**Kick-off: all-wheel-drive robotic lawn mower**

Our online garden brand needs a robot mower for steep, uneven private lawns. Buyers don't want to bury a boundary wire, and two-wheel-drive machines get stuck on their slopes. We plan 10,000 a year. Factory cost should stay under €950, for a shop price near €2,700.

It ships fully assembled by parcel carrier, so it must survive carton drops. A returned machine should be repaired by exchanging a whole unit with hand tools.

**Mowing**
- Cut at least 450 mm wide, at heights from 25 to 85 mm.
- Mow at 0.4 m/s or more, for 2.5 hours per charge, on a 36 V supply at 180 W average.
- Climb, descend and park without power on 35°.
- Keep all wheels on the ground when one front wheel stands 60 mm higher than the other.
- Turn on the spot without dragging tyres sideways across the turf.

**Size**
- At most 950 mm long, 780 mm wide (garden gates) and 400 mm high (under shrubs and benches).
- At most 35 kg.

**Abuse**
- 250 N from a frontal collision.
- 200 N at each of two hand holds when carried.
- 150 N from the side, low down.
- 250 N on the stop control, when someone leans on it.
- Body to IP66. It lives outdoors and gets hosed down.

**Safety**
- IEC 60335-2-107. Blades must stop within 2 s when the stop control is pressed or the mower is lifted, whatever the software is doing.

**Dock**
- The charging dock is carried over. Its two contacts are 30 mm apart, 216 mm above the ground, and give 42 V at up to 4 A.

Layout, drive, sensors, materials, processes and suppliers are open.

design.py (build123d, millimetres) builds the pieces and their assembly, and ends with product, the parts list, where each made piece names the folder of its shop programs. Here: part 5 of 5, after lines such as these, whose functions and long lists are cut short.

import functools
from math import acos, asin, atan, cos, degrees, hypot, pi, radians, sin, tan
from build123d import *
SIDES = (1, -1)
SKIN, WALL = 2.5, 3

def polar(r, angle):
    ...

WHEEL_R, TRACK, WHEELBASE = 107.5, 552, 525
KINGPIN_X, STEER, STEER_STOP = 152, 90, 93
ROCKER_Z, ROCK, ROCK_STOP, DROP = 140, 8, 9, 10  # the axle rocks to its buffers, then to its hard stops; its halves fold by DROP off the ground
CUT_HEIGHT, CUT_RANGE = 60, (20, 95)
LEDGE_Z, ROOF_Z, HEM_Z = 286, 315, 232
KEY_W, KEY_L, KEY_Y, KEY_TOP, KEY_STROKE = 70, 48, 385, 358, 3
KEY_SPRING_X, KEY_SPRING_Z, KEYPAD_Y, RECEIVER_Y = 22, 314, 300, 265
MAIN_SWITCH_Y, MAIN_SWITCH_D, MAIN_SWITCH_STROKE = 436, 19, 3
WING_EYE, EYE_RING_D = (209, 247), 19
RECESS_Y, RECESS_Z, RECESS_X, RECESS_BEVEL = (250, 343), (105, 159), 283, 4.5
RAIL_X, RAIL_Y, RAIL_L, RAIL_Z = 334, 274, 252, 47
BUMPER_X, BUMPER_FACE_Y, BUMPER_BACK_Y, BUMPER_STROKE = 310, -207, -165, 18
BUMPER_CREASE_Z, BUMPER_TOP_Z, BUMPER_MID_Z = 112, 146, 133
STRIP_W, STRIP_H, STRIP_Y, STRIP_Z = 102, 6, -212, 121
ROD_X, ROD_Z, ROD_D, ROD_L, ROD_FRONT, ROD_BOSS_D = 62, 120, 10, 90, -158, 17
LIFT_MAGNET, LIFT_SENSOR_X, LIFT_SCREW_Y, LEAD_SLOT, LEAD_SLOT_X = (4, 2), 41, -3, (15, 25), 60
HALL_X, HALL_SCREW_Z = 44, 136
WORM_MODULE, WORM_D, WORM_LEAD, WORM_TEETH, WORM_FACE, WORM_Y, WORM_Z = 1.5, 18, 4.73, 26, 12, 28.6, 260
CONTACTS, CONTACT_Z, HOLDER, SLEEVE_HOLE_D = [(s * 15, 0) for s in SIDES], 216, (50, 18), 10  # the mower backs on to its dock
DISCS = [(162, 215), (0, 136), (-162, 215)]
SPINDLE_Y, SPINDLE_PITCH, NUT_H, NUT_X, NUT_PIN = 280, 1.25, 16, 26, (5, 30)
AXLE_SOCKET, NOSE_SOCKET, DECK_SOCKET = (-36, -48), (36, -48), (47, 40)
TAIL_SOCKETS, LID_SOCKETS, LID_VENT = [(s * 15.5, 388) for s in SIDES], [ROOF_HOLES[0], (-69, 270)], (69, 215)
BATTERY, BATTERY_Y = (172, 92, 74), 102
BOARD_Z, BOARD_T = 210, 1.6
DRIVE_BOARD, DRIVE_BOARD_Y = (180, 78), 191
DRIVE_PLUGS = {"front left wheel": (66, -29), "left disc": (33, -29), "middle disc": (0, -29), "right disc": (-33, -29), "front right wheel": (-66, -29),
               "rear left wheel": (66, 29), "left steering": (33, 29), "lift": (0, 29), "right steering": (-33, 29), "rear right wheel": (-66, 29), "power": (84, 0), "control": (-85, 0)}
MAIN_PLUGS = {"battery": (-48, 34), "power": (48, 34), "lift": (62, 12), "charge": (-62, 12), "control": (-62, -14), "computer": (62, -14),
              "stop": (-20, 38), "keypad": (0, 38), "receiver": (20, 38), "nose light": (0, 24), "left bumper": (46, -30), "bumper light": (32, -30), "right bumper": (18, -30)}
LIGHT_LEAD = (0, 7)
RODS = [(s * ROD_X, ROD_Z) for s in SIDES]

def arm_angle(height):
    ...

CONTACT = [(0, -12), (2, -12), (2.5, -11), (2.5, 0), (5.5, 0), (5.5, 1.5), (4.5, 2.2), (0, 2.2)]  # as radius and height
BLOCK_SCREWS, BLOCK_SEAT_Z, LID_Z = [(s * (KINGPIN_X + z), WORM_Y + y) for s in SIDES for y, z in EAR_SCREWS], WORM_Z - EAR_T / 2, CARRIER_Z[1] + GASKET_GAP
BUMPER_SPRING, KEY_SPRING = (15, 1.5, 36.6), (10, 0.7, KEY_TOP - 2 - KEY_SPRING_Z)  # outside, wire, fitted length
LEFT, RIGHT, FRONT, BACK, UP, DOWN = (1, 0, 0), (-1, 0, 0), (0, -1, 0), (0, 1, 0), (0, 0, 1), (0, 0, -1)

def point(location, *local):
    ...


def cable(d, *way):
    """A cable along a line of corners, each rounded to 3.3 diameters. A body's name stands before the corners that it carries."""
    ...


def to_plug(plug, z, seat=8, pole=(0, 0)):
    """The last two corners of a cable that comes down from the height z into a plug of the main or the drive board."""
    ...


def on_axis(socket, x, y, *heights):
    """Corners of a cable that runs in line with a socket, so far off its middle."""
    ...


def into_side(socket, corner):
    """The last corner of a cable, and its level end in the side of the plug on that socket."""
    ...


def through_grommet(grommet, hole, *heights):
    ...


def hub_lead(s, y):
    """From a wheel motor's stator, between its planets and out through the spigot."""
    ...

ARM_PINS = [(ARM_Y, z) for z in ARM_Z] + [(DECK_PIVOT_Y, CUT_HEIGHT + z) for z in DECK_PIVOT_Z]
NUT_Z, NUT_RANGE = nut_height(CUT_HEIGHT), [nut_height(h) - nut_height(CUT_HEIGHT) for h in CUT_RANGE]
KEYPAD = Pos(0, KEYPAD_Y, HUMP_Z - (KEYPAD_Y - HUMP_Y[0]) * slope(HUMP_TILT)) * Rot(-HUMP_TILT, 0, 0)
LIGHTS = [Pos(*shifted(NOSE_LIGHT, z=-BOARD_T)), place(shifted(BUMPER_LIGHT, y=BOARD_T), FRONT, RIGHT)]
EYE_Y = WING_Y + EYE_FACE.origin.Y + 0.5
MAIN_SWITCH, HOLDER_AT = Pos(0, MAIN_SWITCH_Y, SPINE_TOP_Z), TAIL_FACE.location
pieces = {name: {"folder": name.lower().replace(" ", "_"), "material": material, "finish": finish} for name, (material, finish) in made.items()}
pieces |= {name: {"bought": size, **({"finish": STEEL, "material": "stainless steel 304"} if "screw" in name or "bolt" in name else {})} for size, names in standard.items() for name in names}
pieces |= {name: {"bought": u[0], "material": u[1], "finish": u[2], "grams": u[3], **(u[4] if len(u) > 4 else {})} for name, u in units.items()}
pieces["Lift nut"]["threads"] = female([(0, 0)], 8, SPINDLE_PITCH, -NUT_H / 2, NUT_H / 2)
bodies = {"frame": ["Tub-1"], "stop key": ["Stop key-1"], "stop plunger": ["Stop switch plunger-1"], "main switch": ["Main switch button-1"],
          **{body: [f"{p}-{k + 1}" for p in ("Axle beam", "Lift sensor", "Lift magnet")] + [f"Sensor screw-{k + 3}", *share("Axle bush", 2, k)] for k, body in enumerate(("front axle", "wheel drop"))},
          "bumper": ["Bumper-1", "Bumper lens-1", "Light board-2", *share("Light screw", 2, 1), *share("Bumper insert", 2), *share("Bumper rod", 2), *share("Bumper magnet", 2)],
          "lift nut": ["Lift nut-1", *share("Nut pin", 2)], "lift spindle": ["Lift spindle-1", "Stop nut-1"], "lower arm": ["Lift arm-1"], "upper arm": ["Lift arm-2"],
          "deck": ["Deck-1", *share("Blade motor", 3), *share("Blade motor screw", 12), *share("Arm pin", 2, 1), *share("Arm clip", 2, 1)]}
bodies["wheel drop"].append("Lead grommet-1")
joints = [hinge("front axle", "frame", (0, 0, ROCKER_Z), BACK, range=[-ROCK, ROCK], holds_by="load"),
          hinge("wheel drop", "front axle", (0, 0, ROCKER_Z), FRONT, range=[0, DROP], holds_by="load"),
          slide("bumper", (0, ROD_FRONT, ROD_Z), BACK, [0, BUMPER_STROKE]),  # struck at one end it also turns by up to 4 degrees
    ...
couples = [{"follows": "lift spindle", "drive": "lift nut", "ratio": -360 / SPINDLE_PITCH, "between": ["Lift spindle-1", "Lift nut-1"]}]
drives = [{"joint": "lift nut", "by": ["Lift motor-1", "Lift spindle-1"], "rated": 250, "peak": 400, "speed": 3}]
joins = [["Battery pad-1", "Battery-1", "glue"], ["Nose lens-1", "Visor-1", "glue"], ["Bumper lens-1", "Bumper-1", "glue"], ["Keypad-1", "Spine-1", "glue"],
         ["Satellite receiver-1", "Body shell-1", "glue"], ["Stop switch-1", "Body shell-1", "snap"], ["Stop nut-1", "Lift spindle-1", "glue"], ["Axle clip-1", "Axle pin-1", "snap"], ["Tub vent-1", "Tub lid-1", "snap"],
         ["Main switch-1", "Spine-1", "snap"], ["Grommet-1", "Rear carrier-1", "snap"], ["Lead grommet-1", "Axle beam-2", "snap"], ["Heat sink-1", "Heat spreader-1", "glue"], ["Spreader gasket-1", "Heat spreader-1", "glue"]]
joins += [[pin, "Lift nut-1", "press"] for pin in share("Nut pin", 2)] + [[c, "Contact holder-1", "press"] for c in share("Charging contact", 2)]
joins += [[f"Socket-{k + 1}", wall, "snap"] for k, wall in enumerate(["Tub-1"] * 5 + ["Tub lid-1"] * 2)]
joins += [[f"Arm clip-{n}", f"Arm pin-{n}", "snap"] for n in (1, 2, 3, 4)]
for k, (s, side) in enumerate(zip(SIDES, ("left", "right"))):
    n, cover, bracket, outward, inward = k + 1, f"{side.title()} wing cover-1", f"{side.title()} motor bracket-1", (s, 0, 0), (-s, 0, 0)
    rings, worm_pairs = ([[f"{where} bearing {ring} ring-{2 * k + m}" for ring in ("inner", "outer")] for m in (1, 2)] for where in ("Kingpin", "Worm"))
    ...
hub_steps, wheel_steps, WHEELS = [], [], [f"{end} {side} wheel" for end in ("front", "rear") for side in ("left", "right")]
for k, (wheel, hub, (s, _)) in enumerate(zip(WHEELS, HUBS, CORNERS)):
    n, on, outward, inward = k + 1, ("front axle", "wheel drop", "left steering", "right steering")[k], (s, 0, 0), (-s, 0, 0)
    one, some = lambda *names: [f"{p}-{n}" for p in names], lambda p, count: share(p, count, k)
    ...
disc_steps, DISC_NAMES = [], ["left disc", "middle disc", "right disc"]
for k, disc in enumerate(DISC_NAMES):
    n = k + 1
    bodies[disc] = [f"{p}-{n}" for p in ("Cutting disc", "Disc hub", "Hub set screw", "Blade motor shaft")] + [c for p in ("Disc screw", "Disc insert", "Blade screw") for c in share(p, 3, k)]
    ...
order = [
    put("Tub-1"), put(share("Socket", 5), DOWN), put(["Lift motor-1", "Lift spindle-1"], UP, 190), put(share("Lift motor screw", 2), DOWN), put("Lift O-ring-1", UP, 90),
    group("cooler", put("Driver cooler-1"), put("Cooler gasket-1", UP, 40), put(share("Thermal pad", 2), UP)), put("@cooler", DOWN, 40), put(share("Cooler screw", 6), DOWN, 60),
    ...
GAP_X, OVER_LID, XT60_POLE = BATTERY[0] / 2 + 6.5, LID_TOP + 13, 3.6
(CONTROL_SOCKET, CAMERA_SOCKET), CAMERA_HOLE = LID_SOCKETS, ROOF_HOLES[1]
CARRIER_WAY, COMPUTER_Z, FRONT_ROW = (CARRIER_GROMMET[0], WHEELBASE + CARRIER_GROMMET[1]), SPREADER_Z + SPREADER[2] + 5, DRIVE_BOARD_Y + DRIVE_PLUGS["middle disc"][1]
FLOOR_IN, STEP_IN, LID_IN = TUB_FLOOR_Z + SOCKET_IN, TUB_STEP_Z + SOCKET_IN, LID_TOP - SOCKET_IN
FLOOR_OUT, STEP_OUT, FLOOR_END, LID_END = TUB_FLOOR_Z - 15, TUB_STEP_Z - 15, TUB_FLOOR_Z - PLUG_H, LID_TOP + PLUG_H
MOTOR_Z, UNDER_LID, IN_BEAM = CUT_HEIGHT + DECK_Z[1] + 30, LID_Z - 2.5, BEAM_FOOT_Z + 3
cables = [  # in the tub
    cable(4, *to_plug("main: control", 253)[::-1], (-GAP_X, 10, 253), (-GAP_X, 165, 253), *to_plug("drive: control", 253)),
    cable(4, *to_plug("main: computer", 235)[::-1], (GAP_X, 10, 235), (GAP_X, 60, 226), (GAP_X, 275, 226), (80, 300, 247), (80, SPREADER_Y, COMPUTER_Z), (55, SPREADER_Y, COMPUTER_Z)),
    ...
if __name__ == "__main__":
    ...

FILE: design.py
    cables += [  # outside it
        cable(5, "deck", (133.5, 215, MOTOR_Z), (112, 215, MOTOR_Z), (112, 110, MOTOR_Z), "frame", *into_side(DECK_SOCKET, (125, 55, FLOOR_OUT))),
        cable(5, "deck", (28.5, 136, MOTOR_Z), (46, 136, MOTOR_Z), (46, 100, MOTOR_Z), "frame", *into_side(DECK_SOCKET, (100, 90, FLOOR_OUT))),
        cable(5, "deck", (-133.5, 215, MOTOR_Z), (-110, 215, MOTOR_Z), (-110, 120, MOTOR_Z), (-50, 100, MOTOR_Z), "frame", (-65, 66, FLOOR_OUT), *into_side(DECK_SOCKET, (25, 66, FLOOR_OUT))),
        cable(3, "bumper", point(LIGHTS[1], *LIGHT_LEAD, 0), (0, -178, ROD_Z + 5), "frame", (0, -158, ROD_Z), (0, -130, ROD_Z), (0, -100, 108), (20, -72, 122), *on_axis(NOSE_SOCKET, 2, -5, 140, FLOOR_END)),
        cable(2, (HALL_X, -64.5, 142), *into_side(NOSE_SOCKET, (HALL_X, -64.5, FLOOR_OUT))),
        cable(2, (-HALL_X, -64.5, 142), (-HALL_X, -64.5, 150), (0, -58, 150), *on_axis(NOSE_SOCKET, -5, -5, 150, FLOOR_END)),
        cable(4, "front axle", *hub_lead(1, 0), (158, 0, IN_BEAM), (30, 4, IN_BEAM), "wheel drop", (-LEAD_SLOT_X, 4, IN_BEAM), "frame", *into_side(AXLE_SOCKET, (-LEAD_SLOT_X, 4, FLOOR_OUT + 2))),
        cable(4, "wheel drop", *hub_lead(-1, 0), (-158, 0, IN_BEAM), (-LEAD_SLOT_X - 2, -3, IN_BEAM), "frame", *into_side(AXLE_SOCKET, (-LEAD_SLOT_X - 2, -3, FLOOR_OUT + 1))),
        cable(2, "front axle", (LIFT_SENSOR_X - 7, 0, 148), (27, 0, 148), (27, 0, IN_BEAM + 2), "wheel drop", (4 - LEAD_SLOT_X, 0, IN_BEAM + 2), "frame", *into_side(AXLE_SOCKET, (4 - LEAD_SLOT_X, 0, FLOOR_OUT))),
        cable(2, "wheel drop", (-LIFT_SENSOR_X - 7, -8, 148), (-LEAD_SLOT_X, -8, 148), "frame", *into_side(AXLE_SOCKET, (-LEAD_SLOT_X, -8, FLOOR_OUT - 2))),
        cable(3, point(LIGHTS[0], *LIGHT_LEAD, BOARD_T), (0, -104, 251), (0, -88, 269), *into_side(CONTROL_SOCKET, (0, -60, OVER_LID))),
        cable(3, (0, KEY_Y, ROOF_Z - 24), (0, KEY_Y, OVER_LID + 1), (-22, 355, OVER_LID + 1), *into_side(CONTROL_SOCKET, (-22, 70, OVER_LID))),
        cable(1.5, point(KEYPAD, 0, 0, 0), (0, KEYPAD_Y, 336), *on_axis(CONTROL_SOCKET, -3, 5, 336, LID_END)),
        cable(3, (7, RECEIVER_Y - 25, 322), *on_axis(CONTROL_SOCKET, 5, 3, 322, LID_END)),
        cable(2, point(MAIN_SWITCH, 0, 0, -30), (0, MAIN_SWITCH_Y, 305), (30, MAIN_SWITCH_Y, 305), (30, 428, 323), (45, 412, 323), (45, 60, 323), *on_axis(CONTROL_SOCKET, 2, -5, 323, LID_END)),
        cable(2, (0, -28, 313), (0, -23, 313), (0, -14, 302.5), (0, 14, 302.5), (-14, 34, 308), (-14, 100, 335), (-14, 305, 335), *on_axis(CAMERA_HOLE, 0, -7, 335), *into_side(CAMERA_SOCKET, (0, CAMERA_HOLE[1] - 7, OVER_LID + 5))),
        cable(2, (0, 495, 313), (0, 490, 313), (0, 481, 302.5), (0, 460, 302.5), (-20, 440, 302.5), (-20, 424, 323), (-45, 412, 323), (-45, 352, 323), *on_axis(CAMERA_HOLE, 0, 7, 323),
              *into_side(CAMERA_SOCKET, (0, CAMERA_HOLE[1] + 7, OVER_LID + 7)))]
    for k, (s, side) in enumerate(zip(SIDES, ("left", "right"))):
        socket_at, pole, rear_row = TAIL_SOCKETS[k], s * XT60_POLE, DRIVE_BOARD_Y + DRIVE_PLUGS["lift"][1]
        cables += [
            cable(4.5, (MAIN_PLUGS["battery"][0] + pole, BATTERY_Y - BATTERY[1] / 2, 247), *to_plug("main: battery", 247, 15, (pole, 0))),
            cable(4.5, *to_plug("main: power", 256 - 5 * k, 15, (-pole, 0))[::-1], (GAP_X + 3, 36, 256 - 5 * k), (GAP_X + 3, 165, 256 - 5 * k), *to_plug("drive: power", 256 - 5 * k, 10, (0, pole))),
            cable(4, *on_axis(AXLE_SOCKET, 5 * s, -5, FLOOR_IN, 243), (s * GAP_X, -10, 243), (s * GAP_X, FRONT_ROW, 243), *to_plug(f"drive: front {side} wheel", 243)),
            cable(4, *on_axis(socket_at, 5 * s, 0, STEP_IN, 252), (s * GAP_X, 385, 252), (s * GAP_X, rear_row, 252), *to_plug(f"drive: rear {side} wheel", 252)),
            cable(4, *on_axis(socket_at, -3 * s, 2, STEP_IN, 257), (s * 86, 385, 257), (s * 86, rear_row, 257), *to_plug(f"drive: {side} steering", 257)),
            cable(4, f"{side} steering", *hub_lead(s, WHEELBASE), (s * KINGPIN_X, WHEELBASE, 132), (s * KINGPIN_X, WHEELBASE, 175), "frame", (s * (KINGPIN_X + 2), WHEELBASE, 245), (s * (KINGPIN_X + 2), WHEELBASE, UNDER_LID),
                  (s * 115, WHEELBASE + 6, UNDER_LID), (s * 70, WHEELBASE - 16, UNDER_LID), *through_grommet(CARRIER_WAY, 2 * k, UNDER_LID, 218), *into_side(socket_at, (s * 7, 480, STEP_OUT + 3))),
            cable(4, (s * 16, WHEELBASE + WORM_Y - 14, WORM_Z), *[(16, WHEELBASE - 16, WORM_Z + 4)] * (s > 0), *through_grommet(CARRIER_WAY, 3 - 2 * k, WORM_Z + 4, 218 + 4 * s), (0, 490, 218 + 4 * s),
                  *into_side(socket_at, (s * 3, 440, STEP_OUT))),
            cable(2, (s * (KINGPIN_X - 9), WHEELBASE - 12, LID_Z - 3), (s * 120, WHEELBASE - 8, LID_Z - 6), (s * 60, WHEELBASE - 8, LID_Z - 6), (s * 40, WHEELBASE - 4, 267), (s * 40, WHEELBASE + WORM_Y - 13.8, 267)),
            cable(2, (s * WING_EYE[0], EYE_Y + 18, WING_EYE[1]), (s * WING_EYE[0], 256, WING_EYE[1]), (s * 172, 256, 221), (s * 124, 256, 221), *into_side(CAMERA_SOCKET, (s * 124, 256, OVER_LID - 1))),
            cable(2.5, point(HOLDER_AT, *CONTACTS[k], WALL + CONTACT[0][1]), (s * 15, 550, STEP_OUT), (s * 15, 470, STEP_OUT), *into_side(TAIL_SOCKETS[1], (s * 15 - 8, 430, STEP_OUT - 4)))]

    product = {
        "name": "All-wheel-drive robot mower", "yearly": 10000, "pieces": pieces, "bodies": bodies, "joins": joins, "joints": joints, "couples": couples, "drives": drives,
        "loops": [{"between": ["lower arm", "deck"], "at": [0, *ARM_PINS[2]], "axis": RIGHT},
                  # the deck's weight lays the upper arm on the nut's pins, and a bump lifts it off them
                  {"between": ["upper arm", "lift nut"], "type": "slot", "at": [0, SPINDLE_Y, NUT_Z], "axis": RIGHT, "along": [0, *polar(1, -arm_angle(CUT_HEIGHT))]}],
        "followers": [{"joint": "stop plunger", "between": ["Stop switch plunger-1", "Stop key-1"], "toward": -1}],
        "stops": [{"joint": "front axle", "at": s * ROCK, "between": [f"Axle beam-{n}", f"Axle buffer-{n}"]} for s, n in ((-1, 1), (1, 2))] + [
            {"joint": "wheel drop", "at": at, "between": ["Axle beam-2", "Axle beam-1"]} for at in (0, DROP)] + [
            {"joint": "bumper", "at": 0, "between": ["Bumper rod-1", "Nose frame-1"]}, {"joint": "bumper", "at": BUMPER_STROKE, "between": ["Bumper-1", "Chin-1"]},
            {"joint": "stop key", "at": 0, "between": ["Stop key-1", "Spine-1"]}, {"joint": "stop key", "at": KEY_STROKE, "between": ["Stop key-1", "Body shell-1"]},
            {"joint": "lift nut", "at": NUT_RANGE[0], "between": ["Lift nut-1", "Stop nut-1"]}, {"joint": "lift nut", "at": NUT_RANGE[1], "between": ["Nut pin-1", "Tail frame-1"]}],
        "springs": [{"copy": f"Bumper spring-{k + 1}", "from": ["bumper", [x, ROD_FRONT, z]], "to": ["frame", [x, ROD_FRONT + BUMPER_SPRING[2], z]]} for k, (x, z) in enumerate(RODS)] + [
            {"copy": f"Key spring-{k + 1}", "from": ["frame", [s * KEY_SPRING_X, KEY_Y, KEY_SPRING_Z]], "to": ["stop key", [s * KEY_SPRING_X, KEY_Y, KEY_SPRING_Z + KEY_SPRING[2]]]} for k, s in enumerate(SIDES)],
        "rolls": {"along": FRONT, "wheels": [[wheel, f"Tyre-{k + 1}"] for k, wheel in enumerate(WHEELS)]},
        "tools": [{"on": "Deck-1", "at": [0, DISCS[0][1], CUT_HEIGHT], "payload_kg": 0}],
        "cables": cables, "order": order,
        "show": [{"move": {"lift nut": NUT_RANGE[0], **{disc: 720 for disc in DISC_NAMES}}, "seconds": 1.2},
                 {"move": {"roll": 500, **{disc: 3600 for disc in DISC_NAMES}}, "light": True, "seconds": 2, "steady": True},
                 {"move": {"left steering": 73, "right steering": -73, "lift nut": NUT_RANGE[1], **{disc: 4320 for disc in DISC_NAMES}}, "seconds": 1.2},
                 {"move": {"left steering": 0, "right steering": 0, "lift nut": 0, **{disc: 5040 for disc in DISC_NAMES}}, "seconds": 1.1},
                 {"move": {"roll": 0, **{disc: 7200 for disc in DISC_NAMES}}, "seconds": 1.6, "steady": True}],
        "spec": {"size": [690, 845, 359], "grams": 27000, "volts": 36, "watts": 180, "ip": 66, "run_hours": 2.5,
                 "loads": [{"on": "Bumper-1", "newtons": 250, "way": BACK, "at": [0, STRIP_Y, BUMPER_MID_Z - 5]},  # a collision
                           {"on": "Left pod-1", "newtons": 200, "way": UP, "at": [RECESS_X + 12, sum(RECESS_Y) / 2, RECESS_Z[1]]},  # carried by its two recesses
                           {"on": "Guard rail-1", "newtons": 150, "way": RIGHT, "at": [RAIL_X, RAIL_Y, RAIL_Z + 10]},
                           {"on": "Stop key-1", "newtons": 250, "way": DOWN, "at": [0, KEY_Y, KEY_TOP]},
                           {"joint": "left steering", "newton_metres": 14}]},  # the wheel's peak pull, on its offset from the kingpin
    }
